A university group that studies greenhouse tomatoes needs a small tracked field robot. It must drive between the rows, photograph fruit on both sides, take soil readings and send the data over the mobile network, work that students now do on foot. The group builds about ten a year for its own experiments. Cost matters in the middle way: the instruments may be good, the rest must be plain. The maker is a small prototype workshop with no budget for moulds, and it can't print anything wider than 250 mm.

The group supplies these instruments:
- a camera, 42 mm square and 43 long, with two M3 threads 28 apart in its back; with its 42 × 70 lens it weighs 0.2 kg
- a laser scanner with a 70 mm head on four M2.5 threads, which must see all round
- a soil sensor, 28 × 14 × 32, with five needles 53 long
- a computer board, 85 × 56

A red stop button must be in easy reach. Paths are soft, with clods and low kerbs. Some beds lie outdoors.

| Need | Target or limit |
|---|---|
| Size, parked | 400 wide, 350 long, 450 high at most |
| Mass | 7 kg at most |
| Mean ground pressure | 5 kPa at most |
| Slope | 15°, on soil with a rolling resistance of 0.2 |
| Speed | at least 0.15 m/s |
| Running time | 1.5 h at 30 W |
| Clearance between the tracks | 30 mm |
| Lens | at least 270 mm up and 80 mm beyond either track; tilts 40° down, 75° up |
| Needle depth | at least 45 mm in watered soil |
| Knocks | 150 N on the stop button, 50 N on the scanner, 80 N on a front wheel |
| Weather | 5 to 45 °C; rain, not jets |

---

**Soft paths and a 15° slope**

1. **Load cases.** At the 7 kg limit the robot weighs 69 N. The slope and the soil ask 69 × (0.26 + 0.19) = 31 N, or 15.5 N a track. I work with 5 kg as the likely mass; the parts may add up to nearer 6.

2. **Track footprint.** Each rubber track is 38 wide and lies flat for 220 mm under five road wheels. That gives 49 N / (2 × 38 × 220 mm²) = 2.9 kPa, or 4.1 kPa at 7 kg. A front idler, raised to 48 mm, meets kerbs.

3. **High sprocket.** A sprocket at ground level would hang its 40 mm gearbox about 7 mm off the soil. I put the sprocket amidships with its axis 70 mm up. The price is a snub roller behind it, which bends the track back so that it wraps 122° and six lugs.

4. **Drive.** The 18-tooth sprocket has a pitch radius of 18 × 8 / 2π = 22.9 mm, so it needs 15.5 N × 22.9 mm = 0.36 N m. A worm gearmotor gives 0.65 N m rated. At 92 rpm without load it drives 0.22 m/s. The worm holds the robot on a slope without a brake. A straight gearmotor loses: its 52 mm can alone is longer than the 37 mm between hull and motor mount. A 6804 bearing in the motor mount supports the sprocket's hub close to the track.

5. **Narrow hull, tall side plates.** Two 2 mm plates stand 244 apart and carry everything that rolls. Between them four M8 bolts hold a folded channel 132 wide. A full-width tub would add about 126 g of deck (112 × 209 × 2 mm) and bury the motors. The peak torque of 1.3 N m pulls the track with 57 N, and the rear axle feels two runs of it. A 4 mm doubler therefore ties the rear axles to the rear hull bolt.

**Getting a lens past the track**

6. **Arm.** A pan-and-tilt head on the centre line would put the lens 157 mm out, short of the track's edge at 165. I use a 66 mm lift link and a forearm, kept at one attitude by a levelling rod. The lift servo then raises about 0.4 kg on a 66 mm lever: 0.26 N m. A straight arm would ask about 0.65 N m (0.2 kg at 230 mm, 0.2 kg at 100 mm) and tip the camera at every lift.

7. **Four like servos.** Each stalls at 3.2 N m; I count on a third, 1.05 N m.
   - Lift: 0.26 N m.
   - Tilt: 0.19 N m (85 g at 65 mm, 111 g at 122 mm).
   - Swing: about 0.18 N m on the slope (4 N × 170 mm × sin 15°).
   - Probe: see 9.

8. **A hand on the lens.** The tilt servo gives way at 3.2 N m / 152 mm = 21 N. With the arm out, that puts 21 N × 283 mm = 5.9 N m on the swing axis. Two 6804 bearings, 11 mm apart, take it as about 540 N each, of a static rating of about 2.3 kN, and spare the servo's shaft. Turret, lift link and wrist bracket are steel, to outlast a stalled servo.

**Pushing needles without lifting the robot**

9. **Offset crank.** The needles hang 35 mm up, and I want all 53 mm of them in the soil: an 88 mm stroke. An in-line crank would need a 44 mm radius and 28 N × 44 mm = 1.23 N m, too much for the servo. Setting the slide 56 mm off the crank's axis gives 88 mm from a 38 mm crank. Its lever is 38.5 mm at most, where the servo's 1.05 N m still pushes with 27 N. A lead screw would need end switches and a guard against soil.

10. **Push limit.** The front lifts at about 30 N (49 N × 120 / 200 mm, with the weight's place estimated). The controller holds the push to 28 N at most and lowers the servo's torque toward the dead point, where the crank multiplies it. But 28 N is too near an estimated 30: the limit must be set anew from the weighed axle loads before release.

**Dry boards, open wiring**

11. **Boxes.** The main box rests on the side plates' top edges. It is printed with its openings, as ten a year can't carry a mould, and a bought case would need every opening machined. A fan blows in behind a rain hood and filter; the air leaves through the floor under the computer. A small upper box carries the scanner.

12. **Supply and cables.** An 11.1 V, 5.2 Ah pack lies under the deck. The stop button cuts tracks and servos, and so does a hand-held radio stop, whose receiver is stuck to the main box's floor; computer and soil sensor stay on. Leads from hull and arm enter from below through three split glands, whose holes pass finished plugs. The camera's and the tilt servo's leads run in a loose wrap, the lift servo's in a loop of its own.

**How ten a year are made**

- Hull, brackets, rods: 5052-H32 sheet, 2 mm, laser-cut and bent where needed. One sheet thickness serves nearly all.
- Side plates, doublers: 6061-T6, laser-cut flat.
- Turret, lift link, wrist bracket: S355, laser-cut, bent and painted.
- Motor mounts, swing housing, probe arm: milled 6061-T6. Hubs and spindle are turned.
- Sprocket halves: turned, then milled. Their tooth gaps open sideways, so soil can leave.
- Wheels: turned acetal. Axles and pivot pins: turned stainless 303.
- Boxes, lids, ranger holder: printed PETG, with brass inserts in the main box and the upper lid. The widest is the main box, 249 over its lugs, within the printer's 250.
- Bought: tracks, gearmotors, servos, bearings, plastic pivot bushes, rail, battery, glands, switches, radio stop, antennas, instruments.

**Order of assembly and service**

1. Press the nuts into the hull and fit its bolts.
2. Fit the swing drive, probe drive and slide, ranger, and battery in its cradle.
3. Build the arm outward from the turret.
4. On the bench, fit each side plate with motor, inner sprocket half, wheels and doubler. Walk the track on, then add the outer sprocket half: the lugs don't pass between rim and snub roller.
5. Bolt on both sides and tension the tracks with the jack screws.
6. Set in the main box, close the glands round the leads, and fit the lid with the scanner.

For service, a track comes off once the outer sprocket half is out and the rear axle is slack. The battery drops after four screws, and the fan's filter slides out downward.

**Check against the brief**

The model doesn't yet have the changes asked for below: it still has the low road axles with the smaller wheels, units without a rain rating and an arm without a brake.

| Target | Verdict |
|---|---|
| Size | Met: 331 over the axle ends, 303 from track to stop button, 344 to the scanner's top, within 400 × 350 × 450 |
| Mass | 5 to 6 kg estimated; to be weighed, and again with the larger wheels |
| Ground pressure | Met: 2.9 kPa, and 4.1 at 7 kg, under 5 |
| Slope | Met on torque: 0.36 of 0.65 N m; grip to be tested |
| Speed | 0.22 m/s without load; loaded speed to be tested |
| Running time | Met with a new pack: 57.7 Wh / 30 W = 1.9 h, over 1.5 |
| Clearance | Missed beside the tracks: 35 under the needles, but the side plates' lower edges run 10 mm up. Before release the road axles must go up 20 mm on fewer, larger, hollowed wheels, with track and drive laid out anew, unless the buyer can accept 10 mm there |
| Lens | Met with the lens level: 297 up (270 asked) and 94 beyond the farther track (80) at full lift. Tilt 45° down (40), 90° up (75) |
| Needle depth | The needles can go 53 mm down; what a push of 27 N achieves in soil is to be tested |
| Scanner's view | Met with the arm parked: the three antennas are 110 long and end 205 + 110 = 315 up, below the scanner at 317. At 178 long they would reach 383 and cast thin shadows behind. Reception is to be tested. The raised arm masks part of the front, so the controller takes full scans only with the arm parked; the buyer must be asked whether it must also see all round with the arm raised |
| 80 N on a front wheel | To be tested: the axle sees 112 MPa at its shoulder (1,360 N mm on 4.98 mm), but up to 327 MPa in its 3.8 mm neck (1,760 N mm) if the nut works loose, where the cold-drawn 303 bar yields at about 400 (annealed, only about 240). Before release the bar's yield must be confirmed, or a stronger steel such as 17-4 PH taken, and the plate's give must be worked out |
| 150 N on the button, 50 N on the scanner | To be tested |
| Stop button in reach | Met for the user who carries the radio stop, with its own red button: it cuts the same circuits, also when its signal is lost. Anyone else must stoop to the red button on the rear wall, 195 mm up; whether that will do is the buyer's to say. The radio's range and its stop on a lost signal are to be tested |
| Rain, 5 to 45 °C | Gaskets and hood fitted; to be tested. Outside the boxes, motors, servos, ranger, climate sensor, battery socket, camera, lens and scanner are listed without a rain rating, and need rated types or covers before release |
| Cost | Not costed |

Open hazard: the arm has no brake. A stop with the arm raised lets it sink, so lift and tilt need brakes or balance springs before release. In normal use it is parked on its pads before power is cut.

Trade-offs I accept:
- The arm must lift to 75° before it swings.
- Hard ground or a stone ends a probe stroke early, and that reading is dropped.
- The tracks may run only with the probe up.
- Beyond the radio stop's range the robot stands still.

design.py (build123d, millimetres) builds the pieces and their assembly, and ends with product, the parts list, where each made piece names the folder of its shop programs. Its other words: bodies: what moves as one, the first standing still; joins: how the copies of a body hold; joints: a tree, each at 0 in the pose drawn; stops: copies that meet at the end of a range; loops: pins that close a linkage; couples: gears, screws, belts and cables; rolls: how it runs on the floor; cables: drawn only; order: each copy with the way it comes from, and how far; show: about six seconds of the product at work; along: threaded on before the wire is fixed; digs: goes into the ground; in_place: wound, tied or threaded where it sits; yearly: how many are made in a year; spec: the ratings, loads, sizes and flows of such a product; drives: what moves each axis; tools: tool points with their payload; tolerances: datums, sizes and fits that matter, by piece. Part 1 of 4:

FILE: design.py
import math
from functools import cache

from build123d import *


# Tracked greenhouse robot. It drives toward -y; the first of each pair of copies is on the -x side.
SIDES = (-1, 1)
SHEET = 2  # every plate and bracket
BEND_R = 2
CLEAR = {2.5: 2.9, 3: 3.4, 4: 4.5, 5: 5.3, 8: 8.4}  # clearance holes by thread
SINK = {3: 6.72, 4: 8.96}  # the heads of ISO 10642
CLINCH_HOLE = 4.2  # self-clinching nut M3
TAPPING_PILOT = 1.9  # for 2.2 tapping screws in PETG
INSERT = {3: (4, 4), 4: (5, 6)}  # heat-set inserts by thread: outside, length

# Running gear
PLATE_X = 122  # inner faces of the side plates
PLATE_TOP, PLATE_FRONT, PLATE_NOSE_R, PLATE_TOE_R = 188, -122, 8, 10
PLATE_REAR = 106
TRACK_X, TRACK_W = 146, 38
TRACK_BAND, RIB_H, RIB_PITCH = 3, 3, 8
RIB_ROOT, RIB_TIP = 3, 2.2
RIDGE_W, RIDGE_H, RIDGE_L = 2.4, 1.6, 30  # the low ridge between two ribs
LUG_ROOT, LUG_TIP, LUG_H, LUG_W = 5, 1.8, 3.5, 9  # drive and guide lugs
WHEEL_D, WHEEL_W = 28, 34
WHEEL_GROOVE_D, WHEEL_GROOVE_W, WHEEL_BORE = 20, 10, 13
WHEEL_Z = WHEEL_D / 2 + TRACK_BAND + RIB_H
WHEEL_FIRST, WHEEL_PITCH = -130, 55
FRONT_WHEELS = [(WHEEL_FIRST + k * WHEEL_PITCH, WHEEL_Z) for k in range(3)]
REAR_WHEELS = [(55, WHEEL_Z), (90, WHEEL_Z)]  # the last one sets the tension
IDLER = (-147, 48)
SNUB = (25, 45)  # bends the track back, so that it wraps the sprocket by 122 degrees and six lugs
ON_PLATE, ON_DOUBLER = [IDLER, *FRONT_WHEELS], [*REAR_WHEELS, SNUB]
WHEELS = ON_PLATE + ON_DOUBLER
DOUBLER_T, DOUBLER_EDGE = 4, 10
WHEEL_BEARING = (5, 8.5, 9.2, 16, 5)  # 625, sealed: bore, inner ring, outer ring's bore, outside, width
WHEEL_PRESS = 0.09  # half of it is left at 45 C; shoulders and the axle's clip hold the bearings as well
AXLE_PLAY, WHEEL_END_PLAY = 0.02, 0.2
AXLE_HEX, AXLE_HEX_L, AXLE_SHOULDER_D = 10, 3.5, 8
AXLE_THREAD_L, AXLE_RELIEF, AXLE_RELIEF_D = 8.5, 1.6, 3.8
LONG_THREAD_L = AXLE_THREAD_L + DOUBLER_T
AXLE_SEAT = TRACK_X - WHEEL_W / 2 - PLATE_X - SHEET  # from the plate to the first bearing
AXLE_GROOVE, AXLE_GROOVE_W, AXLE_GROOVE_D = AXLE_SEAT + WHEEL_W + WHEEL_END_PLAY, 0.8, 4  # DIN 6799 size 4
AXLE_END = AXLE_GROOVE + 2.4
TENSION_TRAVEL = 8  # the rear axle's slot; in its middle the track is 81 pitches long
TENSION_W, TENSION_NOSE, TENSION_TAIL, TENSION_TAB = 12, 7, 24, 11
JACK_Z, JACK_L = -DOUBLER_T - 1.5, 16  # the M3 jack screw bears on the side plate's rear edge

# Track drives
SPROCKET = (-10, 70)
SPROCKET_TEETH = 18
SPROCKET_D = 42.8  # the band's middle lies on 18 rib pitches
GAP_MOUTH, GAP_ROOT, GAP_ROOT_R, TOOTH_W = 5.3, 3.2, 16, 10  # the lugs roll in with 0.15 to spare
SPROCKET_L, SPROCKET_WEB, SPROCKET_RECESS = 17, 4.5, 38  # of each half
SPROCKET_PCD, DOWEL, DOWEL_CLEAR = 16, (3, 16), 3.1
MOTOR_X, MOTOR_TILT = 103, 10  # the gearbox's face; the can's tail is raised
GEARBOX_L, GEARBOX_W, GEARBOX_H, GEARBOX_END = 58, 40, 33, 18
GEARBOX_BUSH = 13
MOTOR_D, MOTOR_L = 31.5, 52
MOTOR_SHAFT, MOTOR_SHAFT_L, MOTOR_FLAT = 8, 15, 3
MOTOR_HOLES = [(x, y) for x in (-35, 13) for y in (-15, 15)]  # worm gearbox 58 x 40, M4
MOTOR_PLUG = (GEARBOX_END + 3, 0, -GEARBOX_H / 2)
BIG_BEARING = (20, 23.8, 24.3, 32, 7)  # 6804, sealed, at the sprockets and the swing axis
BIG_SHOULDER, BIG_RELIEF = 23, 29  # each touches one ring only
BIG_SEAT, BIG_STEM = BIG_BEARING[3] + 0.01, BIG_BEARING[0] + 0.01  # H7 and k6: only the inner ring is pressed, on the bench
SEAT_BAND, STEM_BAND = [-0.01, 0.015], [-0.008, 0.005]
MOUNT_L, MOUNT_END, MOUNT_KEY_HOLE = PLATE_X - MOTOR_X, 20, 5
MOUNT_FLOOR, MOUNT_PILOT = 1.4, GEARBOX_BUSH + 0.1  # centres on the gearbox's bush
MOUNT_POCKET = (-27.5, 16, 18)  # middle, length, width
HUB_START, HUB_SCREW, HUB_BORE_END = 2, 7.5, 19  # from the gearbox's face
HUB_NOSE, HUB_HOLE, HUB_TAP_DEPTH = 19.8, 25, 10  # the bearing slips over the nose; the hub passes through the side plate
HUB_END = TRACK_X - SPROCKET_WEB - MOTOR_X
HUB_SPIGOT_D, HUB_SPIGOT_L, HUB_SPIGOT_PLAY = 8, 8.5, 0.04

# Hull
DECK_Z, HULL_X, HULL_BOTTOM = 128, 66, 80  # the deck is level
HULL_FRONT, HULL_BULGE = -129, 8
HULL_REAR = 80
BOLTS = [(-119, 113), (57, 92)]  # M8, between hull and side plates
DECK_SLOT_X, DECK_SLOT_L, DECK_SLOT_W = 19.5, 23, 5
DECK_SLOT_YS = [-118 + k * 12 for k in range(4)]
DECK_HOLE, DECK_HOLE_D = (-54, -105), 8
DECK_WINDOW = (49, 16, 16, 52)  # x, y, width, length
HULL_WINDOW = (-4, 104, 76, 22)  # in each flange: y, z, length, height
WRAP_TIE, WRAP_D = (10, -62), 9  # the spiral wrap is tied to the deck behind the swing axis
BATTERY, BATTERY_Y = (42, 135, 28), 14.5
BATTERY_SOCKET, BATTERY_SOCKET_Z = (16, 8, 8), 22  # XT60
PAD_FREE, PAD_SQUEEZED, PAD = 4, 3, (36, 110)
CRADLE_PLAY, CRADLE_FLANGE_X, CRADLE_L, CRADLE_TAB = 0.3, 39, 104, (28, 16)
CRADLE_SCREWS = [(x, BATTERY_Y + y) for x in (-33, 33) for y in (-44, 44)]
BATTERY_Z = DECK_Z - SHEET - PAD_SQUEEZED - BATTERY[2]

# Standard servo: the ears' underside is z = 0, the long end points to -x
SERVO_L, SERVO_W, SERVO_UP, SERVO_DOWN, SERVO_AXIS = 40.4, 20, 10, 26.7, 10.1
SERVO_MID = SERVO_AXIS - SERVO_L / 2
SERVO_EARS, SERVO_EAR_T = 54.5, 2.5
SERVO_HOLES = [(SERVO_MID + x, y) for x in (-24.75, 24.75) for y in (-5, 5)]
SERVO_WINDOW = (SERVO_L + 0.6, SERVO_W + 0.6)
SERVO_NOTCH = (3, 6.6)  # lets the lead through a closed window
SERVO_TABS = 59.2  # over the two tabs that carry the ears
SERVO_LEAD = (SERVO_AXIS, 0, 4 - SERVO_DOWN)
HORN_D, HORN_T, HORN_TOP, HORN_PCD, HORN_CLEAR = 20, 2.5, 16.6, 14, 6.5  # 25-tooth disc horn, four M3
HORN_BOSS_R = 10.5
EAR_WASHER = 0.5  # covers the ears' 4.4 holes

# Pivots: a dry-running flanged bush is pressed into one sheet, and turns on a stainless pin that is screwed to the other
PIVOT_D, PIVOT_PLAY, PIVOT_HOLE, END_PLAY = 6, 0.04, 8, 0.1
BUSH_L, BUSH_FLANGE_D, BUSH_FLANGE_T = 4, 12, 1
PIVOT_GAP, JOURNAL_L = BUSH_FLANGE_T + END_PLAY, BUSH_L + 2 * END_PLAY
PIN_HEAD_D, PIN_HEAD_H, PIN_KEY, PIN_KEY_DEPTH, PIN_DRILLED = 8, 2, 2.5, 2, 2.6
PIN_THREAD, PIN_THREAD_L, PIN_RELIEF, PIN_RELIEF_D = 3, 4.2, 1.3, 2.3
STUD_HEX, STUD_COLLAR = 10, 6  # where a rod stands off from its sheet
STUD_GROOVE, STUD_GROOVE_W, STUD_GROOVE_D = STUD_COLLAR + JOURNAL_L, 0.8, 5  # DIN 6799 size 5
STUD_END = STUD_GROOVE + 2
SPACED_GAP = STUD_COLLAR + PIVOT_GAP
EYE_R = 6

# Arm
ARM_X, ARM_Y = -28, -110  # the swing axis stands upright
SWING_EARS_Z = 169.5
HOUSING_Z, HOUSING_H, HOUSING_STEP = SWING_EARS_Z + SERVO_EAR_T, 32.5, (20, 13)
HOUSING_X0, HOUSING_X1, HOUSING_W = -18.5, 38.5, 38
HOUSING_POCKET, HOUSING_POCKET_R, HOUSING_RELIEF_Z = (42.4, 22, 9.6), 2.5, 9
HOUSING_SCREW_Y, HOUSING_SCREW_Z, HOUSING_TAP_DEPTH = 14.5, 5.5, 8
STAND_TOP, STAND_FOOT, STAND_WINDOW = 194, 28, (14, 24)
STAND_SCREWS = [(x, y) for x in (-8, 28) for y in (-9, 9)]
SPINDLE_COLLAR, TURRET_GAP = 4, 2  # between the two swing bearings; above the housing
SWING_SEAT = 2 * BIG_BEARING[4] + SPINDLE_COLLAR
KEEPER_Z = HOUSING_H - SWING_SEAT + BIG_BEARING[4] + 1.6  # an M3 screw reaches in over the lower bearing
TURRET_Z = HOUSING_Z + HOUSING_H + TURRET_GAP
SPINDLE_L = TURRET_Z - SWING_EARS_Z - HORN_TOP
SPINDLE_LOW = SPINDLE_L - TURRET_GAP - BIG_BEARING[4] - SPINDLE_COLLAR  # from the horn to the collar
LEAD_BUNDLE, LEAD_STRAP, STAND_TIE_Z, TURRET_TIE = (2.5, 2), (1.8, 0.8), 189, (25, 11)  # the lift servo's lead hangs in a loop between these ties
SERVO_FLOOR = 14.5  # from a servo's axis to the underside of its bracket
SHOULDER_Z = TURRET_Z + SERVO_FLOOR
FOREARM_IN = 24.5  # half the inner width; the other sheets of the arm stack outward from it
ELBOW_IN = FOREARM_IN + SHEET
LINK_IN = ELBOW_IN + SHEET + PIVOT_GAP
TURRET_WALL_IN = LINK_IN + SHEET + PIVOT_GAP
ROD_IN = TURRET_WALL_IN + SHEET + PIVOT_GAP
LIFT_EARS_Y, TILT_EARS_Y = HORN_TOP - LINK_IN, FOREARM_IN - HORN_TOP
TURRET_WALL = [(-8, 0), (32, 0), (32, 34), (10, 43), (-8, 43)]
TURRET_KEY_HOLE = 4  # for a straight key to the lift servo's screws
PARK_PAD, PARK_PAD_H = (-5, -2), 3  # on the lift servo, from the shoulder: the folded arm rests on it
LINK_L, LINK_W, LINK_WEB = 66, 10, (-59, -43)
LEVER, LEVER_ANGLE, ROD_W = 28, 31, 8  # the short side of the parallelogram
FOREARM_TILT = 11
FOREARM_BACK, FOREARM_END, FOREARM_LOW, FOREARM_HIGH = -98, 21, -8, 18  # in the forearm's plane, from the tilt axis
FRAME_NEAR, FRAME_FAR, FRAME_END, FRAME_TOP = -92, -72, -27, 6  # the channel behind the plate: where its flanges start and end
TIE_X, TIE_BUNDLE, TIE_STRAP = -64, (6, 3.6), (2.5, 1)  # holds the wrist's two cables to the channel
ELBOW = (-93, -33)
ELBOW_PLATE_END, ELBOW_PLATE_TOP, ELBOW_LUG_NEAR = -18, 4, -78
NEAR_SCREWS, FAR_SCREWS = [(-86, 0), (-33, 0)], [(-66, 0), (-33, 0)]
ELBOW_SLOTS = [(-93.5, 0), (-24, -1)]
FOREARM_WINDOW, FOREARM_WINDOW_SIZE = (-15.5, -3), (4, 5)
WRIST_PLATE_X, WRIST_TONGUE_R = 42, 8
WRIST_WINGS = (20, -3, 12)  # half width, bottom, top
CAMERA_RISE, CAMERA_SCREW_Y = 4.5, 14
CAMERA_W, CAMERA_WAIST, CAMERA_L, CAMERA_CAP, CAMERA_LOCK_Y = 42, 41.2, 43, 4, 18.5
CAMERA_OUTLET, CAMERA_BOOT = (15, -16), (6, 6, 5.5)  # its lead is moulded on, and leaves straight back, clear of the probe's crank
LENS_D, LENS_L, C_MOUNT = 42, 70, 25.4  # C mount, 32 threads an inch

# Soil probe and ranger
CRANK_Y, CRANK_Z, CRANK_R, PROBE_ROD_L, CRANK_OFFSET = -114, 172, 38, 120, 56  # an offset crank, for a stroke of 88
RAIL_Y, RAIL_BOTTOM, RAIL_L, CARRIAGE_Z = -69, 91, 120, 106  # miniature rail size 9
RAIL_X = HULL_X - SHEET - 10  # the rail's underside
RAIL_HOLES = [5 + 20 * k for k in range(6)]
CARRIAGE_HOLES = [(along, across) for along in (-5, 5) for across in (-7.5, 7.5)]
PROBE_EARS_X = RAIL_X + HORN_TOP
PROBE_ROD_X = RAIL_X - SHEET - SPACED_GAP  # the rod's face toward the crank
PROBE_ARM_X, PROBE_ARM_H = PROBE_ROD_X + PIVOT_GAP, 30
CRANK_LEAN, CRANK_END = (math.degrees(math.asin(CRANK_OFFSET / (PROBE_ROD_L + side * CRANK_R))) for side in SIDES)  # the rod's slope at the two dead points
CRANK_SWEEP = 180 + CRANK_LEAN - CRANK_END
PROBE_PIN_Y, PROBE_PIN_Z = CRANK_Y + CRANK_OFFSET, CRANK_Z - math.sqrt((PROBE_ROD_L - CRANK_R) ** 2 - CRANK_OFFSET**2)
PROBE_STROKE = PROBE_PIN_Z - CRANK_Z + math.sqrt((PROBE_ROD_L + CRANK_R) ** 2 - CRANK_OFFSET**2)
PROBE_X, PROBE_BACK, PROBE_Z, PROBE = 5, -103, 88, (28, 14, 32)  # body
PROBE_SCREWS = [(-9, 17), (9, 17)]
PROBE_BEAM, PROBE_ARM_R = (-93, -84), 6.5
NEEDLE_D, NEEDLE_L, NEEDLE_PITCH, NEEDLE_STRIP = 2, 53, 4.5, (22, 4, 2)
PROBE_BASE = (33, -83)  # the servo bracket's foot: inner end, rear edge
PROBE_WALL_W, REST_W, REST_X = 30, 16, 80.5  # the wall ends in a shelf, on whose pad the parked camera lies
PROBE_BASE_SCREWS = [(37, -122), (37, -88), (55.5, -90)]
ROD_SLOT = (PROBE_ROD_X - SHEET / 2, -82, 5.5, 48)  # x, y, width, length
DECK_SCREWS = [(ARM_X + x, ARM_Y + y) for x, y in STAND_SCREWS] + PROBE_BASE_SCREWS
RANGER_FRONT, RANGER_HOLDER, RANGER_WALL = -140, (50, 16, 26), 2
RANGER_Z = DECK_Z - SHEET - RANGER_HOLDER[2] / 2
RANGER_BOARD, CAN_D, CAN_L, CAN_PITCH = (45, 20, 1.6), 16, 12, 24
RANGER_SCREWS, RANGER_PLUG = [(-20.3, -7.8), (20.3, 7.8)], (-15, 0)
RANGER_EAR_X, RANGER_EAR_Y, RANGER_EAR_T = 29, 11.5, 4
RANGER_EARS = [(side * RANGER_EAR_X, RANGER_FRONT + RANGER_EAR_Y) for side in SIDES]

# Main box; its sizes count from the middle of its underside
BOX_Y, BOX_Z = 25.5, 172
BOX_W, BOX_L, BOX_R = 238, 165, 14  # as wide as the printer's bed allows
BOX_H, LID_H, BOX_WALL, BOX_RIM = 48, 24, 2.4, 6
GASKET_T, GASKET_GAP = 3, 2
LID_Z = BOX_Z + BOX_H + GASKET_GAP
LID_SCREWS = [(x, y) for x in (-109, 109) for y in (-72.5, 72.5)]
BOX_CORNER, LID_SPIGOT_D, LID_SEAT, LID_SINK, LID_HOLE = 17, 8, 4, SINK[4], 5
LID_WELL = LID_SINK + 0.4
BOX_LUG_Y, BOX_LUG_L, BOX_LUG_OUT = 57, 22, 5.5
BOX_PAD_YS, BOX_PAD, BOX_PAD_Z = (-53, 53), (10, 13, 16), 9
GLAND_HOLE, GLAND_H, GLAND_BORE, GLAND_SEAL_L = 25.4, 18, 18, 10  # split glands M25 x 1.5: finished plugs pass their holes
GLAND_PLACES = [(-99, 0), (99, -20), (99, 20)]
GLAND_LEADS = [  # in each gland's seal: place and diameter
    {"left motor": ((0, -4), 5), "soil probe": ((-4.5, 1), 3.5), "ranger": ((5, 0), 2.5), "climate sensor": ((3, 4.5), 2), "swing servo": ((-1.5, 5.5), 2)},
    {"camera": ((-3, -3), 3.5), "tilt servo": ((-4, 3), 2), "lift servo": ((1.5, 4.5), 2), "probe servo": ((4.5, -1), 2)},
    {"battery": ((0, -4), 6), "right motor": ((0, 4), 5)},
]
PANEL_Z, STOP_X, FAN_X, SWITCH_X, CHARGE_X = 23, 76, 30, -10, -38  # rear wall
STOP_WALL, STOP_WALL_W = 5, 40  # thick enough for a blow of the palm
STOP_HOLE, SWITCH_HOLE, CHARGE_HOLE, SMA_HOLE = 16.2, 23, 13.2, 6.5
PANEL_SEAL = 0.5  # the flat gasket under each part that passes a wall, as squeezed
FAN_S, FAN_T, FAN_PITCH, FAN_WALL, FAN_WALL_W = 30, 10, 24, 7, 34
HOOD_W, HOOD_OUT, HOOD_EAVES, HOOD_WALL = 42, 13, 31, 2  # keeps rain from the fan; open below
FILTER, FILTER_T, FILTER_SLOT, FILTER_LIP = (37, 36), 4, 3, 3  # slides up into the hood
FILTER_Z, FILTER_BARB = 2, 0.7  # it springs out over a barb on each lip
FAN_HOLES = [(x, y) for x in (-FAN_PITCH / 2, FAN_PITCH / 2) for y in (-FAN_PITCH / 2, FAN_PITCH / 2)]
VENT, VENT_PAD, VENT_PAD_T = (58, -45), (42, 30), 2  # the air leaves through the floor, under the computer
ANTENNAS = [(-81, 33), (-70, 12), (-59, 33)]
ANTENNA_L, ANTENNA_OUT = 110, 18  # the tips end below the scanner
CLIMATE, CLIMATE_SIZE, CLIMATE_EAR = (-76, -66), (19, 14, 20), 14
CLIMATE_SCREWS = [(CLIMATE[0] + side * CLIMATE_EAR, CLIMATE[1]) for side in SIDES]
TRAY, TRAY_Y, TRAY_Z = (172, 96), -28, 8
TRAY_SCREWS = [(x, TRAY_Y + y) for x in (-50, 50) for y in (-38, 38)]
STANDOFF_L, STACK_L, PCB_T = 10, 12, 1.6
BOARDS_Z = TRAY_Z + SHEET + STANDOFF_L
BOARD, BOARD_R, BOARD_AT = (112, 90), 3, (-30, TRAY_Y)
BOARD_HOLES = [(x, y) for x in (-52, 52) for y in (-41, 41)]
SOCKETS = {  # on the drive board
    "battery": (38, 38), "main switch": (4, 38), "charger": (-8.5, 38.5), "stop button": (-20, 39), "fan": (-30, 39), "radio stop": (-41, 39),
    "left motor": (-50.5, 20), "right motor": (-50.5, 0.5), "computer supply": (50.5, 28.7), "computer": (50.2, -6),
    "tilt servo": (-40.5, -38.5), "lift servo": (-27, -38.5), "swing servo": (-13.5, -38.5), "probe servo": (0, -38.5),
    "soil probe": (14.5, -39.5), "ranger": (28, -40), "climate sensor": (40, -40), "inertial sensor": (38, -33),
}
COMPUTER, COMPUTER_AT = (56, 85), (58, -34)  # holes on 49 x 58 about this point
COMPUTER_HOLES = [(x, y) for x in (-24.5, 24.5) for y in (-29, 29)]
MODEM_USB, MODEM_USB_SIZE = (COMPUTER[0] / 2, -4, PCB_T + 1.3), (5.6, 7.5, 2.6)  # USB Micro-B
RADIO_STOP, RADIO_STOP_SIZE = (-66, 36), (40, 26, 14)  # the receiver, on the floor behind the tray

# Upper box and scanner
UPPER_Y, UPPER_Z = 4, LID_Z + LID_H
UPPER_W, UPPER_H, UPPER_R, UPPER_WALL = 94, 32, 6, 2
CAP_W, CAP_H, CAP_SKIRT = 99, 8, 4
UPPER_SCREWS = [(x, y) for x in (-40, 40) for y in (-40, 40)]
UPPER_CABLE, UPPER_CABLE_D, UPPER_COLLAR, WEEP = (0, 22), 14, 8, (4, 2)  # water stays outside the collar, and leaves at the rear
KNOCKOUT_Z = 12
KNOCKOUTS = [(-31, 17), (-10.7, 20), (10.7, 20), (31, 17)]  # place, diameter
SIDE_KNOCKOUTS = [(-24, 20), (0, 20), (24, 20)]
IMU_AT, IMU, IMU_PITCH, IMU_Z = (0, -12), (26, 18), 20, 8
CAP_TOP = UPPER_Z + UPPER_H + CAP_H
SCANNER_Y, SCANNER_D = 2, 70
SCANNER_POSTS = [(-28, -28), (28, -28), (-20, 42), (20, 42)]  # M2.5, from the head's axis
POST_D, POST_L, POST_STUD, POST_TAP = 6, 31, 5, 8
POST_THREAD, POST_RELIEF, POST_RELIEF_D = 2.5, 1.3, 1.8
SCANNER_BASE_H, SCANNER_HEAD_H = 9, 17
SCANNER_CABLE, SCANNER_CABLE_D = (2, 18), 3
CAP_GROMMET_HOLE, CAP_GROMMET_WALL, CAP_GROMMET_ROOM = 8, 1.6, 14  # blind grommet 8 x 5 x 1.5

UP = (Align.CENTER, Align.CENTER, Align.MIN)
DOWN = (Align.CENTER, Align.CENTER, Align.MAX)
X, Y, Z = Vector(1, 0, 0), Vector(0, 1, 0), Vector(0, 0, 1)


def polar(radius, degrees, centre=(0, 0)):
    return centre[0] + radius * math.cos(math.radians(degrees)), centre[1] + radius * math.sin(math.radians(degrees))


def turned(point, degrees):
    return polar(math.hypot(*point), math.degrees(math.atan2(point[1], point[0])) + degrees)


def facing(point, way, across=None):
    """A place whose z points the given way."""
    return Plane(origin=point, x_dir=across, z_dir=way).location


SPROCKET_SCREWS, SPROCKET_DOWEL = [polar(SPROCKET_PCD / 2, 60 + 120 * k) for k in range(3)], (SPROCKET_PCD / 2, 0)
HORN_HOLES = [polar(HORN_PCD / 2, 45 + 90 * k) for k in range(4)]
ROD_FOOT = polar(LEVER, LEVER_ANGLE)  # from the shoulder
ROD_HEAD = polar(LEVER, LEVER_ANGLE + FOREARM_TILT, ELBOW)  # in the forearm's plane
WRIST_X = ARM_X - LINK_L - turned(ELBOW, -FOREARM_TILT)[0]
WRIST_Z = SHOULDER_Z - turned(ELBOW, -FOREARM_TILT)[1]
REST_Z = WRIST_Z + CAMERA_RISE - CAMERA_WAIST / 2 - PARK_PAD_H


# ---------------------------------------------------------------- sketches that several pieces share


def outline(*corners):
    """A polygon of (x, y) or (x, y, corner radius)."""
    with BuildSketch() as shape:
        with BuildLine():
            Polyline(*[c[:2] for c in corners], close=True)
        make_face()
        for x, y, radius in (c for c in corners if len(c) == 3):
            fillet(shape.vertices().sort_by_distance((x, y, 0))[0], radius)
    return shape.sketch


def wrapped(*circles):
    """The outline of a band drawn round circles (x, y, r), counter-clockwise; one with a negative r presses on it from outside."""
    runs = [math.degrees(math.atan2(b[1] - a[1], b[0] - a[0]) - math.acos((a[2] - b[2]) / math.dist(a[:2], b[:2]))) for a, b in zip(circles, circles[1:] + circles[:1])]
    with BuildSketch() as shape:
        with BuildLine():
            for k, (here, after) in enumerate(zip(circles, circles[1:] + circles[:1])):
                sweep = (runs[k] - runs[k - 1]) % math.copysign(360, here[2])
                if here[2]:
                    ThreePointArc(*[polar(here[2], runs[k - 1] + sweep * f, here) for f in (0, 0.5, 1)])
                Line(polar(here[2], runs[k], here), polar(after[2], runs[k], after))
        make_face()
    return shape.sketch


def folded(*points):
    """The section of a sheet with square bends, from the corners of its middle line."""
    ways = [(Vector(b) - Vector(a)).normalized() for a, b in zip(points, points[1:])]
    left = [Z.cross(way) * SHEET / 2 for way in ways]
    shifts = [left[0], *(a + b for a, b in zip(left, left[1:])), left[-1]]
    turns = [0, *(round(a.cross(b).Z) for a, b in zip(ways, ways[1:])), 0]
    flanks = [[(p[0] + side * s.X, p[1] + side * s.Y, *([BEND_R + SHEET * (turn != side)] if turn else [])) for p, s, turn in zip(points, shifts, turns)] for side in (-1, 1)]
    return outline(*flanks[0], *flanks[1][::-1])


def holes(places, diameter):
    """Round holes in the sketch at hand."""
    with Locations(*places):
        Circle(diameter / 2, mode=Mode.SUBTRACT)


def circles(*groups):
    """A sketch of circles, from pairs of places and a diameter."""
    with BuildSketch() as shape:
        for places, diameter in groups:
            with Locations(*places):
                Circle(diameter / 2)
    return shape.sketch


def horn_holes(at=(0, 0)):
    return circles(([at], HORN_CLEAR), ([(at[0] + x, at[1] + y) for x, y in HORN_HOLES], CLEAR[3]))


def tie_slots(at, bundle, angle=0):
    """Two slots for a cable tie; the bundle runs along the angle."""
    with BuildSketch() as shape:
        with Locations(Location(at, angle)), GridLocations(0, bundle[0] + 2, 1, 2):
            SlotOverall(TIE_STRAP[0] + 2.5, 2)
    return shape.sketch


def lathe_part(*corners):
    """A solid turned about z from its half section (radius, z)."""
    with BuildPart() as part:
        with BuildSketch(Plane.XZ):
            add(outline(*corners))
        revolve(axis=Axis.Z)
    return part.part


def ring(bore, outside, height):
    with BuildPart() as part:
        Cylinder(outside / 2, height, align=UP)
        Cylinder(bore / 2, height, align=UP, mode=Mode.SUBTRACT)
    return part.part


# ---------------------------------------------------------------- running gear


def rear_axle_holes():
    with BuildSketch() as shape:
        add(circles(([REAR_WHEELS[0], SNUB], CLEAR[5])))
        with Locations(REAR_WHEELS[-1]):
            SlotCenterToCenter(TENSION_TRAVEL, CLEAR[5])
    return shape.sketch


def make_side_plate():
    """Drawn flat: x runs to the rear, y up. One piece serves both sides."""
    bottom = WHEEL_Z - PLATE_TOE_R
    with BuildPart() as plate:
        with BuildSketch():
            add(wrapped((*IDLER, PLATE_NOSE_R), (*FRONT_WHEELS[0], PLATE_TOE_R), (PLATE_REAR - PLATE_TOE_R, bottom + PLATE_TOE_R, PLATE_TOE_R),
                        (PLATE_REAR - PLATE_TOE_R, PLATE_TOP - PLATE_TOE_R, PLATE_TOE_R), (PLATE_FRONT + PLATE_NOSE_R, PLATE_TOP - PLATE_NOSE_R, PLATE_NOSE_R)))
            holes(ON_PLATE, CLEAR[5])
            add(rear_axle_holes(), mode=Mode.SUBTRACT)
            holes([SPROCKET], HUB_HOLE)
            holes([Vector(SPROCKET) + turned(p, -MOTOR_TILT) for p in MOTOR_HOLES], CLEAR[4])
            holes(BOLTS, CLEAR[8])
            holes([(BOX_Y + y, BOX_Z + BOX_PAD_Z) for y in BOX_PAD_YS], CLEAR[4])
        extrude(amount=SHEET)
    return plate.part


def make_doubler():
    """Lies inside the side plate, and ties the axles that bear the track's pull to the rear hull bolt."""
    last = Vector(REAR_WHEELS[-1]) + (TENSION_TRAVEL / 2, 0)
    with BuildPart() as doubler:
        with BuildSketch():
            add(wrapped(*[(y, z, DOUBLER_EDGE) for y, z in (REAR_WHEELS[0], (last.X, last.Y), BOLTS[-1], SNUB)]))
            add(rear_axle_holes(), mode=Mode.SUBTRACT)
            holes(BOLTS[-1:], CLEAR[8])
        extrude(amount=DOUBLER_T)
    return doubler.part


def track_loop(out):
    """The track's line, so far outside the wheels. The snub roller runs on the tips of the ribs."""
    r, snub = WHEEL_D / 2 + out, WHEEL_D / 2 + TRACK_BAND + RIB_H - out
    return wrapped(*[(*place, r) for place in (IDLER, FRONT_WHEELS[0], *REAR_WHEELS[::-1])], (*SNUB, -snub), (*SPROCKET, SPROCKET_D / 2 + out))


@cache
def track_places(phase):
    """One place a rib pitch along the band's middle, y outward, counted from the top of the sprocket."""
    line = track_loop(TRACK_BAND / 2).wire()
    count = round(line.length / RIB_PITCH)
    start = line.param_at_point((SPROCKET[0], SPROCKET[1] + SPROCKET_D / 2 + TRACK_BAND / 2, 0))
    sense = math.copysign(1, (line % start).X)
    steps = [(start + (k + phase) / count) % 1 for k in range(count)]
    return [facing(line @ t, Z, (line % t) * sense) for t in steps]


def make_track():
    """A bought endless rubber band with cross ribs outside and one row of lugs inside, drawn as it is fitted."""
    face = TRACK_BAND / 2
    with BuildPart() as track:
        with BuildSketch():
            add(track_loop(TRACK_BAND))
            add(track_loop(0), mode=Mode.SUBTRACT)
            with Locations(*track_places(0)):
                Polygon((-RIB_ROOT / 2, 0), (RIB_ROOT / 2, 0), (RIB_TIP / 2, face + RIB_H), (-RIB_TIP / 2, face + RIB_H), align=None)
        extrude(amount=TRACK_W / 2, both=True)
        with BuildSketch():
            with Locations(*track_places(0.5)):
                Rectangle(RIDGE_W, face + RIDGE_H, align=(Align.CENTER, Align.MIN))
        extrude(amount=RIDGE_L / 2, both=True)
        with BuildSketch():
            with Locations(*track_places(0)):
                Polygon((-LUG_TIP / 2, -face - LUG_H), (LUG_TIP / 2, -face - LUG_H), (LUG_ROOT / 2, -face), (LUG_ROOT / 2, 0), (-LUG_ROOT / 2, 0), (-LUG_ROOT / 2, -face), align=None)
        extrude(amount=LUG_W / 2, both=True)
    return track.part


def make_wheel():
    """Road wheel, idler and snub roller: two treads, a groove for the lugs, a bearing seat at each end."""
    seat, deep = (WHEEL_BEARING[3] - WHEEL_PRESS) / 2, WHEEL_BEARING[4]
    r, tread = WHEEL_D / 2, (WHEEL_W - WHEEL_GROOVE_W) / 2
    half = [(WHEEL_BORE / 2, deep), (seat, deep), (seat, 0.5), (seat + 0.5, 0), (r - 0.5, 0), (r, 0.5), (r, tread), (WHEEL_GROOVE_D / 2, tread)]
    return lathe_part(*half, *[(x, WHEEL_W - z) for x, z in half[::-1]])


def stub_axle(thread_l):
    """Stub axle from cold-drawn hexagon bar; z = 0 bears on the side plate."""
    stud, r, clip = WHEEL_BEARING[0] / 2, (WHEEL_BEARING[0] - AXLE_PLAY) / 2, AXLE_GROOVE + AXLE_GROOVE_W
    with BuildPart() as axle:
        add(lathe_part((0, -thread_l), (stud - 0.5, -thread_l), (stud, 0.5 - thread_l), (stud, -AXLE_RELIEF), (AXLE_RELIEF_D / 2, -AXLE_RELIEF), (AXLE_RELIEF_D / 2, 0),
                       (AXLE_SHOULDER_D / 2, 0), (AXLE_SHOULDER_D / 2, AXLE_SEAT), (r, AXLE_SEAT), (r, AXLE_GROOVE), (AXLE_GROOVE_D / 2, AXLE_GROOVE), (AXLE_GROOVE_D / 2, clip),
                       (r, clip), (r, AXLE_END - 0.4), (r - 0.4, AXLE_END), (0, AXLE_END)))
        with BuildSketch():
            RegularPolygon(AXLE_HEX / 2, 6, major_radius=False)
        extrude(amount=AXLE_HEX_L)
    return axle.part


def make_axle():
    return stub_axle(AXLE_THREAD_L)


def make_long_axle():
    """Its stud also passes the doubler."""
    return stub_axle(LONG_THREAD_L)


def make_tension_bracket():
    """Hooks on the rear axle."""
    with BuildPart() as bracket:
        with BuildSketch(Plane.XZ):
            add(folded((-TENSION_NOSE, SHEET / 2), (TENSION_TAIL, SHEET / 2), (TENSION_TAIL, -TENSION_TAB)))
        extrude(amount=TENSION_W / 2, both=True)
        fillet(bracket.edges().filter_by(Axis.Z).group_by(Axis.X)[0], 4)
        fillet(bracket.edges().filter_by(Axis.X).group_by(Axis.Z)[0], 2)
        extrude(circles(([(0, 0)], CLEAR[5])), SHEET, mode=Mode.SUBTRACT)
        with Locations(facing((TENSION_TAIL, 0, JACK_Z), X)):
            Cylinder(CLINCH_HOLE / 2, SHEET, mode=Mode.SUBTRACT)
    return bracket.part


def mount_outline():
    with BuildSketch() as shape:
        with Locations(((GEARBOX_END - GEARBOX_L + MOUNT_END) / 2, 0)):
            RectangleRounded(GEARBOX_L - GEARBOX_END + MOUNT_END, GEARBOX_W, 4)
    return shape.sketch


def mount_pocket():
    with BuildSketch() as shape:
        with Locations((MOUNT_POCKET[0], 0)):
            RectangleRounded(*MOUNT_POCKET[1:], 5.5)
    return shape.sketch


def make_motor_mount():
    """Stands between gearbox and side plate, which shuts the sprocket's bearing in. Unscrewed, it turns until its key hole finds the set screw."""
    with BuildPart() as mount:
        with BuildSketch():
            add(mount_outline())
            add(mount_pocket(), mode=Mode.SUBTRACT)
            holes([(0, 0)], MOUNT_PILOT)
            holes(MOTOR_HOLES, CLEAR[4])
        extrude(amount=MOUNT_L)
        with Locations((0, 0, MOUNT_L)):
            Cylinder(BIG_RELIEF / 2, MOUNT_L - MOUNT_FLOOR, align=DOWN, mode=Mode.SUBTRACT)
            Cylinder(BIG_SEAT / 2, BIG_BEARING[4], align=DOWN, mode=Mode.SUBTRACT)
            Cone(BIG_SEAT / 2, BIG_SEAT / 2 + 0.4, 0.4, align=DOWN, mode=Mode.SUBTRACT)
        with Locations(facing((0, 0, HUB_SCREW), X)):  # the key reaches the hub's set screw here
            Cylinder(MOUNT_KEY_HOLE / 2, MOUNT_END, align=UP, mode=Mode.SUBTRACT)
    return mount.part


def make_drive_hub():
    """Sits on the motor's shaft and carries the sprocket; z = 0 is the gearbox's face."""
    bore, nose, stem, rim = MOTOR_SHAFT / 2, HUB_NOSE / 2, BIG_STEM / 2, BIG_SHOULDER / 2
    seat, spigot, end = MOUNT_L - BIG_BEARING[4], (HUB_SPIGOT_D - HUB_SPIGOT_PLAY) / 2, HUB_END + HUB_SPIGOT_L
    with BuildPart() as hub:
        add(lathe_part((0, HUB_BORE_END), (bore, HUB_BORE_END), (bore, HUB_START + 0.4), (bore + 0.4, HUB_START), (nose - 0.5, HUB_START), (nose, HUB_START + 0.5), (nose, seat - 1), (stem, seat - 0.5), (stem, MOUNT_L),
                       (rim, MOUNT_L), (rim, HUB_END), (spigot, HUB_END), (spigot, end - 0.5), (spigot - 0.5, end), (0, end)))
        with BuildSketch(Plane.XY.offset(HUB_END)):
            add(circles((SPROCKET_SCREWS, 3)))
        extrude(amount=-HUB_TAP_DEPTH, mode=Mode.SUBTRACT)
        with Locations((*SPROCKET_DOWEL, HUB_END)):
            Hole(DOWEL[0] / 2, DOWEL[1] - 2 * SPROCKET_WEB + 1)
        with Locations(facing((0, 0, HUB_SCREW), X)):  # M4 set screw; started first, it finds the shaft's flat
            Cylinder(4 / 2, stem, align=UP, mode=Mode.SUBTRACT)
    return hub.part


def tooth_gap():
    return wrapped((GAP_ROOT_R, 0, GAP_ROOT / 2), (SPROCKET_D / 2, 0, GAP_MOUTH / 2))


def make_sprocket_half():
    """Two stand back to back at z = 0. The rim guides the lugs, and soil leaves the gaps sideways under it."""
    r, bore, recess = SPROCKET_D / 2, HUB_SPIGOT_D / 2, SPROCKET_RECESS / 2
    with BuildPart() as sprocket:
        add(lathe_part((bore, 0.4), (bore + 0.4, 0), (r, 0), (r, SPROCKET_L - 0.5), (r - 0.5, SPROCKET_L), (recess, SPROCKET_L), (recess, SPROCKET_WEB, 0.4), (bore, SPROCKET_WEB)))
        with BuildSketch():
            with PolarLocations(0, SPROCKET_TEETH):
                add(tooth_gap())
            add(circles((SPROCKET_SCREWS, CLEAR[3]), ([SPROCKET_DOWEL], DOWEL_CLEAR)))
        extrude(amount=TOOTH_W / 2, mode=Mode.SUBTRACT)
    return sprocket.part


# ---------------------------------------------------------------- hull


def make_hull():
    """A channel, open below; z = 0 is the deck."""
    x, deep, flat = HULL_X - SHEET / 2, HULL_BOTTOM - DECK_Z, HULL_X - SHEET - BEND_R
    with BuildPart() as hull:
        with BuildSketch(Plane.XZ.offset(-HULL_REAR)):
            add(folded((-x, deep), (-x, -SHEET / 2), (x, -SHEET / 2), (x, deep)))
        extrude(amount=HULL_REAR - HULL_FRONT)
        fillet(hull.edges().filter_by(Axis.X).group_by(Axis.Z)[0], 8)
        with BuildSketch():
            with BuildLine():
                ThreePointArc((-flat + 4, HULL_FRONT), (0, HULL_FRONT - HULL_BULGE), (flat - 4, HULL_FRONT))
                Line((-flat + 4, HULL_FRONT), (flat - 4, HULL_FRONT))
            make_face()
        extrude(amount=-SHEET)
        with BuildSketch():
            with Locations(*[(DECK_SLOT_X, y) for y in DECK_SLOT_YS]):
                SlotOverall(DECK_SLOT_L, DECK_SLOT_W)
            with Locations(ROD_SLOT[:2]):
                SlotOverall(ROD_SLOT[3], ROD_SLOT[2], rotation=90)
            with Locations(*[(side * DECK_WINDOW[0], DECK_WINDOW[1]) for side in SIDES]):
                RectangleRounded(*DECK_WINDOW[2:], 5)
            add(tie_slots(WRAP_TIE, (WRAP_D, WRAP_D)))
            add(circles(([DECK_HOLE], DECK_HOLE_D), (DECK_SCREWS + CRADLE_SCREWS + RANGER_EARS, CLINCH_HOLE)))
        extrude(amount=-SHEET, mode=Mode.SUBTRACT)
        with Locations((RAIL_X - 2, RAIL_Y, 0)):  # the probe's rail rises through the bend
            Box(HULL_X - RAIL_X + 2, 24, 6, align=(Align.MIN, Align.CENTER, Align.MAX), mode=Mode.SUBTRACT)
        with BuildSketch(Plane.YZ):
            add(circles(([(y, z - DECK_Z) for y, z in BOLTS], CLEAR[8])))
            with Locations((HULL_WINDOW[0], HULL_WINDOW[1] - DECK_Z)):
                SlotOverall(*HULL_WINDOW[2:])
        extrude(amount=HULL_X, both=True, mode=Mode.SUBTRACT)
        with BuildSketch(Plane.YZ):
            add(circles(([(RAIL_Y + across, CARRIAGE_Z + along - DECK_Z) for along, across in CARRIAGE_HOLES], CLEAR[3])))
        extrude(amount=HULL_X, mode=Mode.SUBTRACT)
    return hull.part


def make_battery_cradle():
    """A hat section under the deck with a stop at each end."""
    x, y = (BATTERY[0] + SHEET) / 2 + CRADLE_PLAY, (BATTERY[1] + SHEET) / 2 + CRADLE_PLAY
    top = BATTERY[2] + PAD_SQUEEZED - SHEET / 2
    with BuildPart() as cradle:
        with BuildSketch(Plane.XZ):
            add(folded((-CRADLE_FLANGE_X, top), (-x, top), (-x, -SHEET / 2), (x, -SHEET / 2), (x, top), (CRADLE_FLANGE_X, top)))
        extrude(amount=CRADLE_L / 2, both=True)
        ends = cradle.edges().filter_by(Axis.Z).group_by(Axis.X)
        fillet(ends[0] + ends[-1], 4)
        with BuildSketch(Plane.YZ):
            add(folded((-y, CRADLE_TAB[1]), (-y, -SHEET / 2), (y, -SHEET / 2), (y, CRADLE_TAB[1])))
        extrude(amount=CRADLE_TAB[0] / 2, both=True)
        with BuildSketch(Plane.XY.offset(top)):
            add(circles(([(sx, sy - BATTERY_Y) for sx, sy in CRADLE_SCREWS], CLEAR[3])))
        extrude(amount=SHEET, both=True, mode=Mode.SUBTRACT)
    return cradle.part


def make_battery_pad():
    return foam_pad(PAD, PAD_FREE)


# ---------------------------------------------------------------- arm


def make_swing_stand():
    """One of two like angles on the deck, which hold the swing housing between them."""
    wall, top = HOUSING_X0 - SHEET / 2, STAND_TOP - DECK_Z
    with BuildPart() as stand:
        with BuildSketch(Plane.XZ):
            add(folded((wall, top), (wall, SHEET / 2), (HOUSING_X0 + STAND_FOOT, SHEET / 2)))
        extrude(amount=HOUSING_W / 2, both=True)
        fillet(stand.edges().filter_by(Axis.X).group_by(Axis.Z)[-1], 3)
        extrude(circles((STAND_SCREWS[:2], CLEAR[3]), ([Vector(RANGER_EARS[0]) - (ARM_X, ARM_Y)], 8)), SHEET, mode=Mode.SUBTRACT)
        with BuildSketch(Plane.YZ):
            add(circles(([(side * HOUSING_SCREW_Y, HOUSING_Z + HOUSING_SCREW_Z - DECK_Z) for side in SIDES], CLEAR[3])))
            with Locations((0, SWING_EARS_Z + SERVO_LEAD[2] - DECK_Z)):
                SlotOverall(*STAND_WINDOW[::-1], rotation=90)
            add(tie_slots((0, STAND_TIE_Z - DECK_Z), LEAD_BUNDLE, 90))
        extrude(amount=2 * wall, mode=Mode.SUBTRACT)
    return stand.part


def housing_outline():
    with BuildSketch() as shape:
        with Locations(((HOUSING_X0 + HOUSING_X1) / 2, 0)):
            RectangleRounded(HOUSING_X1 - HOUSING_X0, HOUSING_W, 1)
    return shape.sketch


def housing_pocket():
    with BuildSketch() as shape:
        with Locations((-SERVO_MID, 0)):
            RectangleRounded(*HOUSING_POCKET[:2], HOUSING_POCKET_R)
    return shape.sketch


def make_swing_housing():
    """The servo hangs under it, and the spindle with its two bearings drops in from above."""
    with BuildPart() as housing:
        extrude(housing_outline(), HOUSING_H)
        with Locations((HOUSING_STEP[0], 0, HOUSING_STEP[1])):
            Box(HOUSING_X1, HOUSING_W, HOUSING_H, align=(Align.MIN, Align.CENTER, Align.MIN), mode=Mode.SUBTRACT)
        extrude(housing_pocket(), HOUSING_POCKET[2], mode=Mode.SUBTRACT)
        with Locations((0, 0, HOUSING_H)):
            Cylinder(BIG_RELIEF / 2, HOUSING_H - HOUSING_RELIEF_Z, align=DOWN, mode=Mode.SUBTRACT)
            Cylinder(BIG_SEAT / 2, SWING_SEAT, align=DOWN, mode=Mode.SUBTRACT)
            Cone(BIG_SEAT / 2, BIG_SEAT / 2 + 0.4, 0.4, align=DOWN, mode=Mode.SUBTRACT)
        taps = [facing((HOUSING_STEP[0], 0, KEEPER_Z), -X), *(facing((-x, y, 0), Z) for x, y in SERVO_HOLES)]
        taps += [facing((x, side * HOUSING_SCREW_Y, HOUSING_SCREW_Z), way) for x, way in ((HOUSING_X0, X), (HOUSING_X1, -X)) for side in SIDES]
        with Locations(*taps):
            Cylinder(3 / 2, HOUSING_TAP_DEPTH, align=UP, mode=Mode.SUBTRACT)
    return housing.part


def make_spindle():
    """A bearing is pressed on from each end, and the pair takes the arm's moment off the servo."""
    stem, rim, high = BIG_STEM / 2, BIG_SHOULDER / 2, SPINDLE_LOW + SPINDLE_COLLAR
    with BuildPart() as spindle:
        add(lathe_part((0, 0), (stem - 0.4, 0), (stem, 0.4), (stem, SPINDLE_LOW), (rim, SPINDLE_LOW), (rim, high), (stem, high), (stem, SPINDLE_L - 0.4), (stem - 0.4, SPINDLE_L), (0, SPINDLE_L)))
        extrude(horn_holes(), SPINDLE_L, mode=Mode.SUBTRACT)
    return spindle.part


def servo_tabs(sense, top):
    """The two tabs that carry a servo's ears, as seen along its axis; the long end points the way of sense."""
    with BuildSketch() as tabs:
        with Locations((-sense * SERVO_MID, 0)):
            Rectangle(SERVO_TABS, top, align=(Align.CENTER, Align.MIN))
            fillet(tabs.vertices().group_by(Axis.Y)[-1], 2)
            Rectangle(SERVO_WINDOW[0], top, align=(Align.CENTER, Align.MIN), mode=Mode.SUBTRACT)
        holes([(-sense * x, SERVO_FLOOR + y) for x, y in SERVO_HOLES], CLEAR[3])
    return tabs.sketch


def flange(profile, y, way, end=None):
    """A flange bent up from a floor on z = 0; its outer face lies at y and looks the given way. Beyond the x of end it stands free of the floor."""
    middle, reach, far = y - way * SHEET / 2, y - way * (SHEET + BEND_R + 1), 100
    with BuildPart() as part:
        with BuildSketch(Plane.YZ.offset(-far)):
            add(folded((reach, SHEET / 2), (middle, SHEET / 2), (middle, far)))
        extrude(amount=far + (far if end is None else end))
        if end is not None:
            with Locations((end, middle, 0)):
                Box(far, SHEET, far, align=(Align.MIN, Align.CENTER, Align.CENTER))
        with BuildSketch(Plane.XZ):
            add(profile)
        extrude(amount=far, both=True, mode=Mode.INTERSECT)
    return part.part


def make_turret():
    """Carries the lift servo on two tabs, and the link's far pivot and the levelling rod on its wall."""
    near, far = LIFT_EARS_Y + SHEET + BEND_R + 0.5, TURRET_WALL_IN - BEND_R - 1
    left, right = SERVO_MID - SERVO_TABS / 2, SERVO_MID + SERVO_TABS / 2
    (wall_left, _), (wall_right, _) = TURRET_WALL[:2]
    with BuildSketch() as wall:
        add(outline(*TURRET_WALL[:2], *[(x, z, 5) for x, z in TURRET_WALL[2:]]))
        holes([(0, SERVO_FLOOR)], PIVOT_HOLE)
        add(tie_slots(TURRET_TIE, LEAD_BUNDLE), mode=Mode.SUBTRACT)
        holes([(ROD_FOOT[0], SERVO_FLOOR + ROD_FOOT[1])], CLINCH_HOLE)
        holes([(x, SERVO_FLOOR + y) for x, y in SERVO_HOLES if x > 0], TURRET_KEY_HOLE)
    with BuildPart() as turret:
        with BuildSketch():
            add(outline((left, near), (right, near), (right, 2, 3), (wall_right, 16, 6), (wall_right, far), (wall_left, far), (wall_left, far - 4, 3), (left, 4, 6)))
            add(horn_holes(), mode=Mode.SUBTRACT)
        extrude(amount=SHEET)
        add(flange(servo_tabs(-1, SERVO_FLOOR + SERVO_W / 2), LIFT_EARS_Y, -1))
        add(flange(wall.sketch, TURRET_WALL_IN + SHEET, 1))
    return turret.part


def make_lift_link():
    """Two narrow cheeks and a web; the origin is on the lift axis, the elbow at -x."""
    y, web = LINK_IN + SHEET / 2, -LINK_W / 2 - BEND_R - SHEET / 2
    with BuildPart() as link:
        with BuildSketch(Plane.YZ.offset(LINK_WEB[0])):
            add(folded((-y, 0), (-y, web), (y, web), (y, 0)))
        extrude(amount=LINK_WEB[1] - LINK_WEB[0])
        for side in SIDES:
            with BuildSketch(Plane.XZ.offset(-side * y)):
                with Locations((-LINK_L / 2, 0)):
                    SlotCenterToCenter(LINK_L, LINK_W)
                add(circles(([(0, 0)], 2 * (HORN_BOSS_R if side < 0 else EYE_R)), ([(-LINK_L, 0)], 2 * EYE_R)))
                add(horn_holes() if side < 0 else circles(([(0, 0)], CLINCH_HOLE)), mode=Mode.SUBTRACT)
                holes([(-LINK_L, 0)], PIVOT_HOLE)
            extrude(amount=SHEET / 2, both=True)
    return link.part


def plain_rod(length, width):
    with BuildPart() as rod:
        with BuildSketch():
            with Locations((length / 2, 0)):
                SlotCenterToCenter(length, width)
            add(circles(([(0, 0), (length, 0)], 2 * EYE_R)))
            holes([(0, 0), (length, 0)], PIVOT_HOLE)
        extrude(amount=SHEET)
    return rod.part


def make_levelling_rod():
    return plain_rod(LINK_L, ROD_W)

def make_forearm_plate():
    """Drawn flat; the origin is on the tilt axis."""
    with BuildPart() as plate:
        with BuildSketch():
            add(outline((FOREARM_BACK, FOREARM_LOW, 1), (FOREARM_END, FOREARM_LOW, 1), (FOREARM_END, FOREARM_HIGH, 1), (FOREARM_BACK, FOREARM_HIGH, 1)))
            holes(NEAR_SCREWS, CLEAR[3])
            holes([(0, 0)], PIVOT_HOLE)
            with Locations(FOREARM_WINDOW):
                RectangleRounded(*FOREARM_WINDOW_SIZE, 0.8, mode=Mode.SUBTRACT)
        extrude(amount=SHEET)
    return plate.part


def make_forearm_frame():
    """A channel behind the plate: it carries the cables, and its far flange reaches on to the tilt servo's horn."""
    near, far, high = SHEET - FOREARM_IN + BEND_R + 1, FOREARM_IN - BEND_R - 1, FRAME_TOP - FOREARM_LOW
    axis, free = -FOREARM_LOW, SHEET + BEND_R + 0.5
    with BuildSketch() as lip:
        add(outline((FRAME_NEAR, 0), (FRAME_END, 0), (FRAME_END, high, 2), (FRAME_NEAR, high, 2)))
        holes([(x, axis + z) for x, z in NEAR_SCREWS], CLINCH_HOLE)
    with BuildSketch() as cheek:
        add(outline((FRAME_FAR, 0), (FRAME_END, 0), (FRAME_END, free), (0, free), (0, axis + HORN_BOSS_R), (FRAME_FAR, axis + HORN_BOSS_R, 2)))
        add(circles(([(0, axis)], 2 * HORN_BOSS_R)))
        add(horn_holes((0, axis)), mode=Mode.SUBTRACT)
        holes([(x, axis + z) for x, z in FAR_SCREWS], CLINCH_HOLE)
    with BuildPart() as frame:
        with BuildSketch():
            add(outline((FRAME_NEAR, near), (FRAME_END, near), (FRAME_END, far), (FRAME_FAR, far), (FRAME_FAR, near + 14, 5)))
            add(tie_slots((TIE_X, 0), TIE_BUNDLE), mode=Mode.SUBTRACT)
        extrude(amount=SHEET)
        add(flange(lip.sketch, -FOREARM_IN, -1))
        add(flange(cheek.sketch, FOREARM_IN + SHEET, 1, FRAME_END))
    return frame.part


def make_near_elbow_plate():
    """A strip on the forearm, with the lug that reaches down to the elbow."""
    with BuildPart() as plate:
        with BuildSketch():
            add(outline((FOREARM_BACK, FOREARM_LOW), (ELBOW_PLATE_END, FOREARM_LOW, 1), (ELBOW_PLATE_END, ELBOW_PLATE_TOP, 1), (FOREARM_BACK, ELBOW_PLATE_TOP, 1)))
            add(wrapped((FOREARM_BACK, FOREARM_LOW, 0), (*ELBOW, EYE_R), (ELBOW_LUG_NEAR, FOREARM_LOW, 0)))
            holes(NEAR_SCREWS, CLEAR[3])
            holes([ELBOW], CLINCH_HOLE)
            with Locations(*ELBOW_SLOTS):
                SlotOverall(4, 2, mode=Mode.SUBTRACT)
        extrude(amount=SHEET)
    return plate.part


def make_far_elbow_plate():
    """It also carries the levelling rod's head."""
    with BuildPart() as plate:
        with BuildSketch():
            add(wrapped((*FAR_SCREWS[0], 4.5), (*ELBOW, EYE_R), (*FAR_SCREWS[1], 4.5)))
            holes(FAR_SCREWS, CLEAR[3])
            holes([ELBOW, ROD_HEAD], CLINCH_HOLE)
        extrude(amount=SHEET)
    return plate.part


def make_wrist_bracket():
    """Joins the tilt servo and the camera; z = 0 is its underside, the tilt axis lies over the origin."""
    tongue_y = PIVOT_GAP - FOREARM_IN
    near, far = tongue_y + SHEET + BEND_R + 1, TILT_EARS_Y - SHEET - BEND_R - 1
    left, end = -SERVO_MID - SERVO_TABS / 2, WRIST_PLATE_X - BEND_R - 1
    wing, low, high = WRIST_WINGS[0], SERVO_FLOOR + WRIST_WINGS[1], SERVO_FLOOR + WRIST_WINGS[2]
    with BuildSketch() as tongue:
        Rectangle(2 * WRIST_TONGUE_R, SERVO_FLOOR, align=(Align.CENTER, Align.MIN))
        add(circles(([(0, SERVO_FLOOR)], 2 * WRIST_TONGUE_R)))
        holes([(0, SERVO_FLOOR)], CLINCH_HOLE)
    with BuildSketch() as back:
        add(outline((near, 0), (far - 2, 0), (far - 2, low, 2), (wing, low, 2), (wing, high, 2), (near, high, 2)))
        holes([(side * CAMERA_SCREW_Y, SERVO_FLOOR + CAMERA_RISE) for side in SIDES], CLEAR[3])
    with BuildPart() as wrist:
        with BuildSketch():
            add(outline((left, far), (left, far - 8, 2), (-WRIST_TONGUE_R, far - 8, 2), (-WRIST_TONGUE_R, near), (end, near), (end, far - 2), (left + SERVO_TABS, far - 2), (left + SERVO_TABS, far)))
        extrude(amount=SHEET)
        add(flange(servo_tabs(1, SERVO_FLOOR + SERVO_W / 2), TILT_EARS_Y, 1))
        add(flange(tongue.sketch, tongue_y, -1))
        add(flange(back.sketch, -WRIST_PLATE_X - SHEET, -1), rotation=(0, 0, 90))
    return wrist.part


def pivot_thread():
    """The half section of the M3 end that pin and stud share, up to their seat at z = 0."""
    r, neck = PIN_THREAD / 2, PIN_RELIEF_D / 2
    return [(0, -PIN_THREAD_L), (r - 0.3, -PIN_THREAD_L), (r, 0.3 - PIN_THREAD_L), (r, -PIN_RELIEF), (neck, -PIN_RELIEF), (neck, 0)]


def make_pivot_pin():
    """A shoulder screw; z = 0 seats on the sheet that carries it."""
    r, head, top = (PIVOT_D - PIVOT_PLAY) / 2, PIN_HEAD_D / 2, JOURNAL_L + PIN_HEAD_H
    with BuildPart() as pin:
        add(lathe_part(*pivot_thread(), (r - 0.3, 0), (r, 0.3), (r, JOURNAL_L), (head, JOURNAL_L), (head, top - 0.6), (head - 0.6, top), (0, top)))
        add(key_socket(PIN_KEY, top, PIN_KEY_DEPTH), mode=Mode.SUBTRACT)
        with Locations((0, 0, top)):
            Hole(PIN_KEY / 2, PIN_DRILLED)
    return pin.part


def make_pivot_stud():
    """From hexagon bar."""
    r, neck, clip = (PIVOT_D - PIVOT_PLAY) / 2, STUD_GROOVE_D / 2, STUD_GROOVE + STUD_GROOVE_W
    with BuildPart() as stud:
        add(lathe_part(*pivot_thread(), (r, 0), (r, STUD_GROOVE), (neck, STUD_GROOVE), (neck, clip), (r, clip), (r, STUD_END - 0.4), (r - 0.4, STUD_END), (0, STUD_END)))
        with BuildSketch():
            RegularPolygon(STUD_HEX / 2, 6, major_radius=False)
        extrude(amount=STUD_COLLAR)
    return stud.part


# ---------------------------------------------------------------- soil probe and ranger


def make_probe_bracket():
    """Stands on the deck, with a window for the probe's servo and a shelf for the parked camera; z = 0 is the deck."""
    wall, top, axis = PROBE_EARS_X + SHEET / 2, REST_Z - DECK_Z, CRANK_Z - DECK_Z
    front, back = CRANK_Y - PROBE_WALL_W / 2, CRANK_Y + PROBE_WALL_W / 2
    with BuildPart() as bracket:
        with BuildSketch(Plane.XZ.offset(-PROBE_BASE[1])):
            add(folded((PROBE_BASE[0], SHEET / 2), (wall, SHEET / 2), (wall, top - SHEET / 2), (PROBE_EARS_X + REST_W, top - SHEET / 2)))
        extrude(amount=PROBE_BASE[1] - front)
        with BuildSketch(Plane.YZ):
            add(outline((front, 0), (PROBE_BASE[1], 0), (PROBE_BASE[1], 12, 4), (back, 30, 4), (back, top), (front, top)))
            with Locations((CRANK_Y, axis - SERVO_MID)):
                Rectangle(*SERVO_WINDOW[::-1], mode=Mode.SUBTRACT)
            with Locations((CRANK_Y, axis - SERVO_AXIS)):
                Rectangle(*SERVO_NOTCH[::-1], mode=Mode.SUBTRACT)
            holes([(CRANK_Y + y, axis - x) for x, y in SERVO_HOLES], CLEAR[3])
        extrude(amount=PROBE_EARS_X + REST_W, mode=Mode.INTERSECT)
        ends = bracket.edges().filter_by(Axis.Z).group_by(Axis.X)
        fillet(ends[0] + ends[-1], 2)
        with BuildSketch():
            add(circles((PROBE_BASE_SCREWS, CLEAR[3])))
            with Locations(ROD_SLOT[:2]):
                SlotOverall(ROD_SLOT[3], ROD_SLOT[2], rotation=90)
        extrude(amount=SHEET, mode=Mode.SUBTRACT)
    return bracket.part


def make_probe_crank():
    with BuildPart() as crank:
        with BuildSketch():
            add(wrapped((-CRANK_R, 0, EYE_R), (0, 0, HORN_BOSS_R)))
            add(horn_holes(), mode=Mode.SUBTRACT)
            holes([(-CRANK_R, 0)], CLINCH_HOLE)
        extrude(amount=SHEET)
    return crank.part
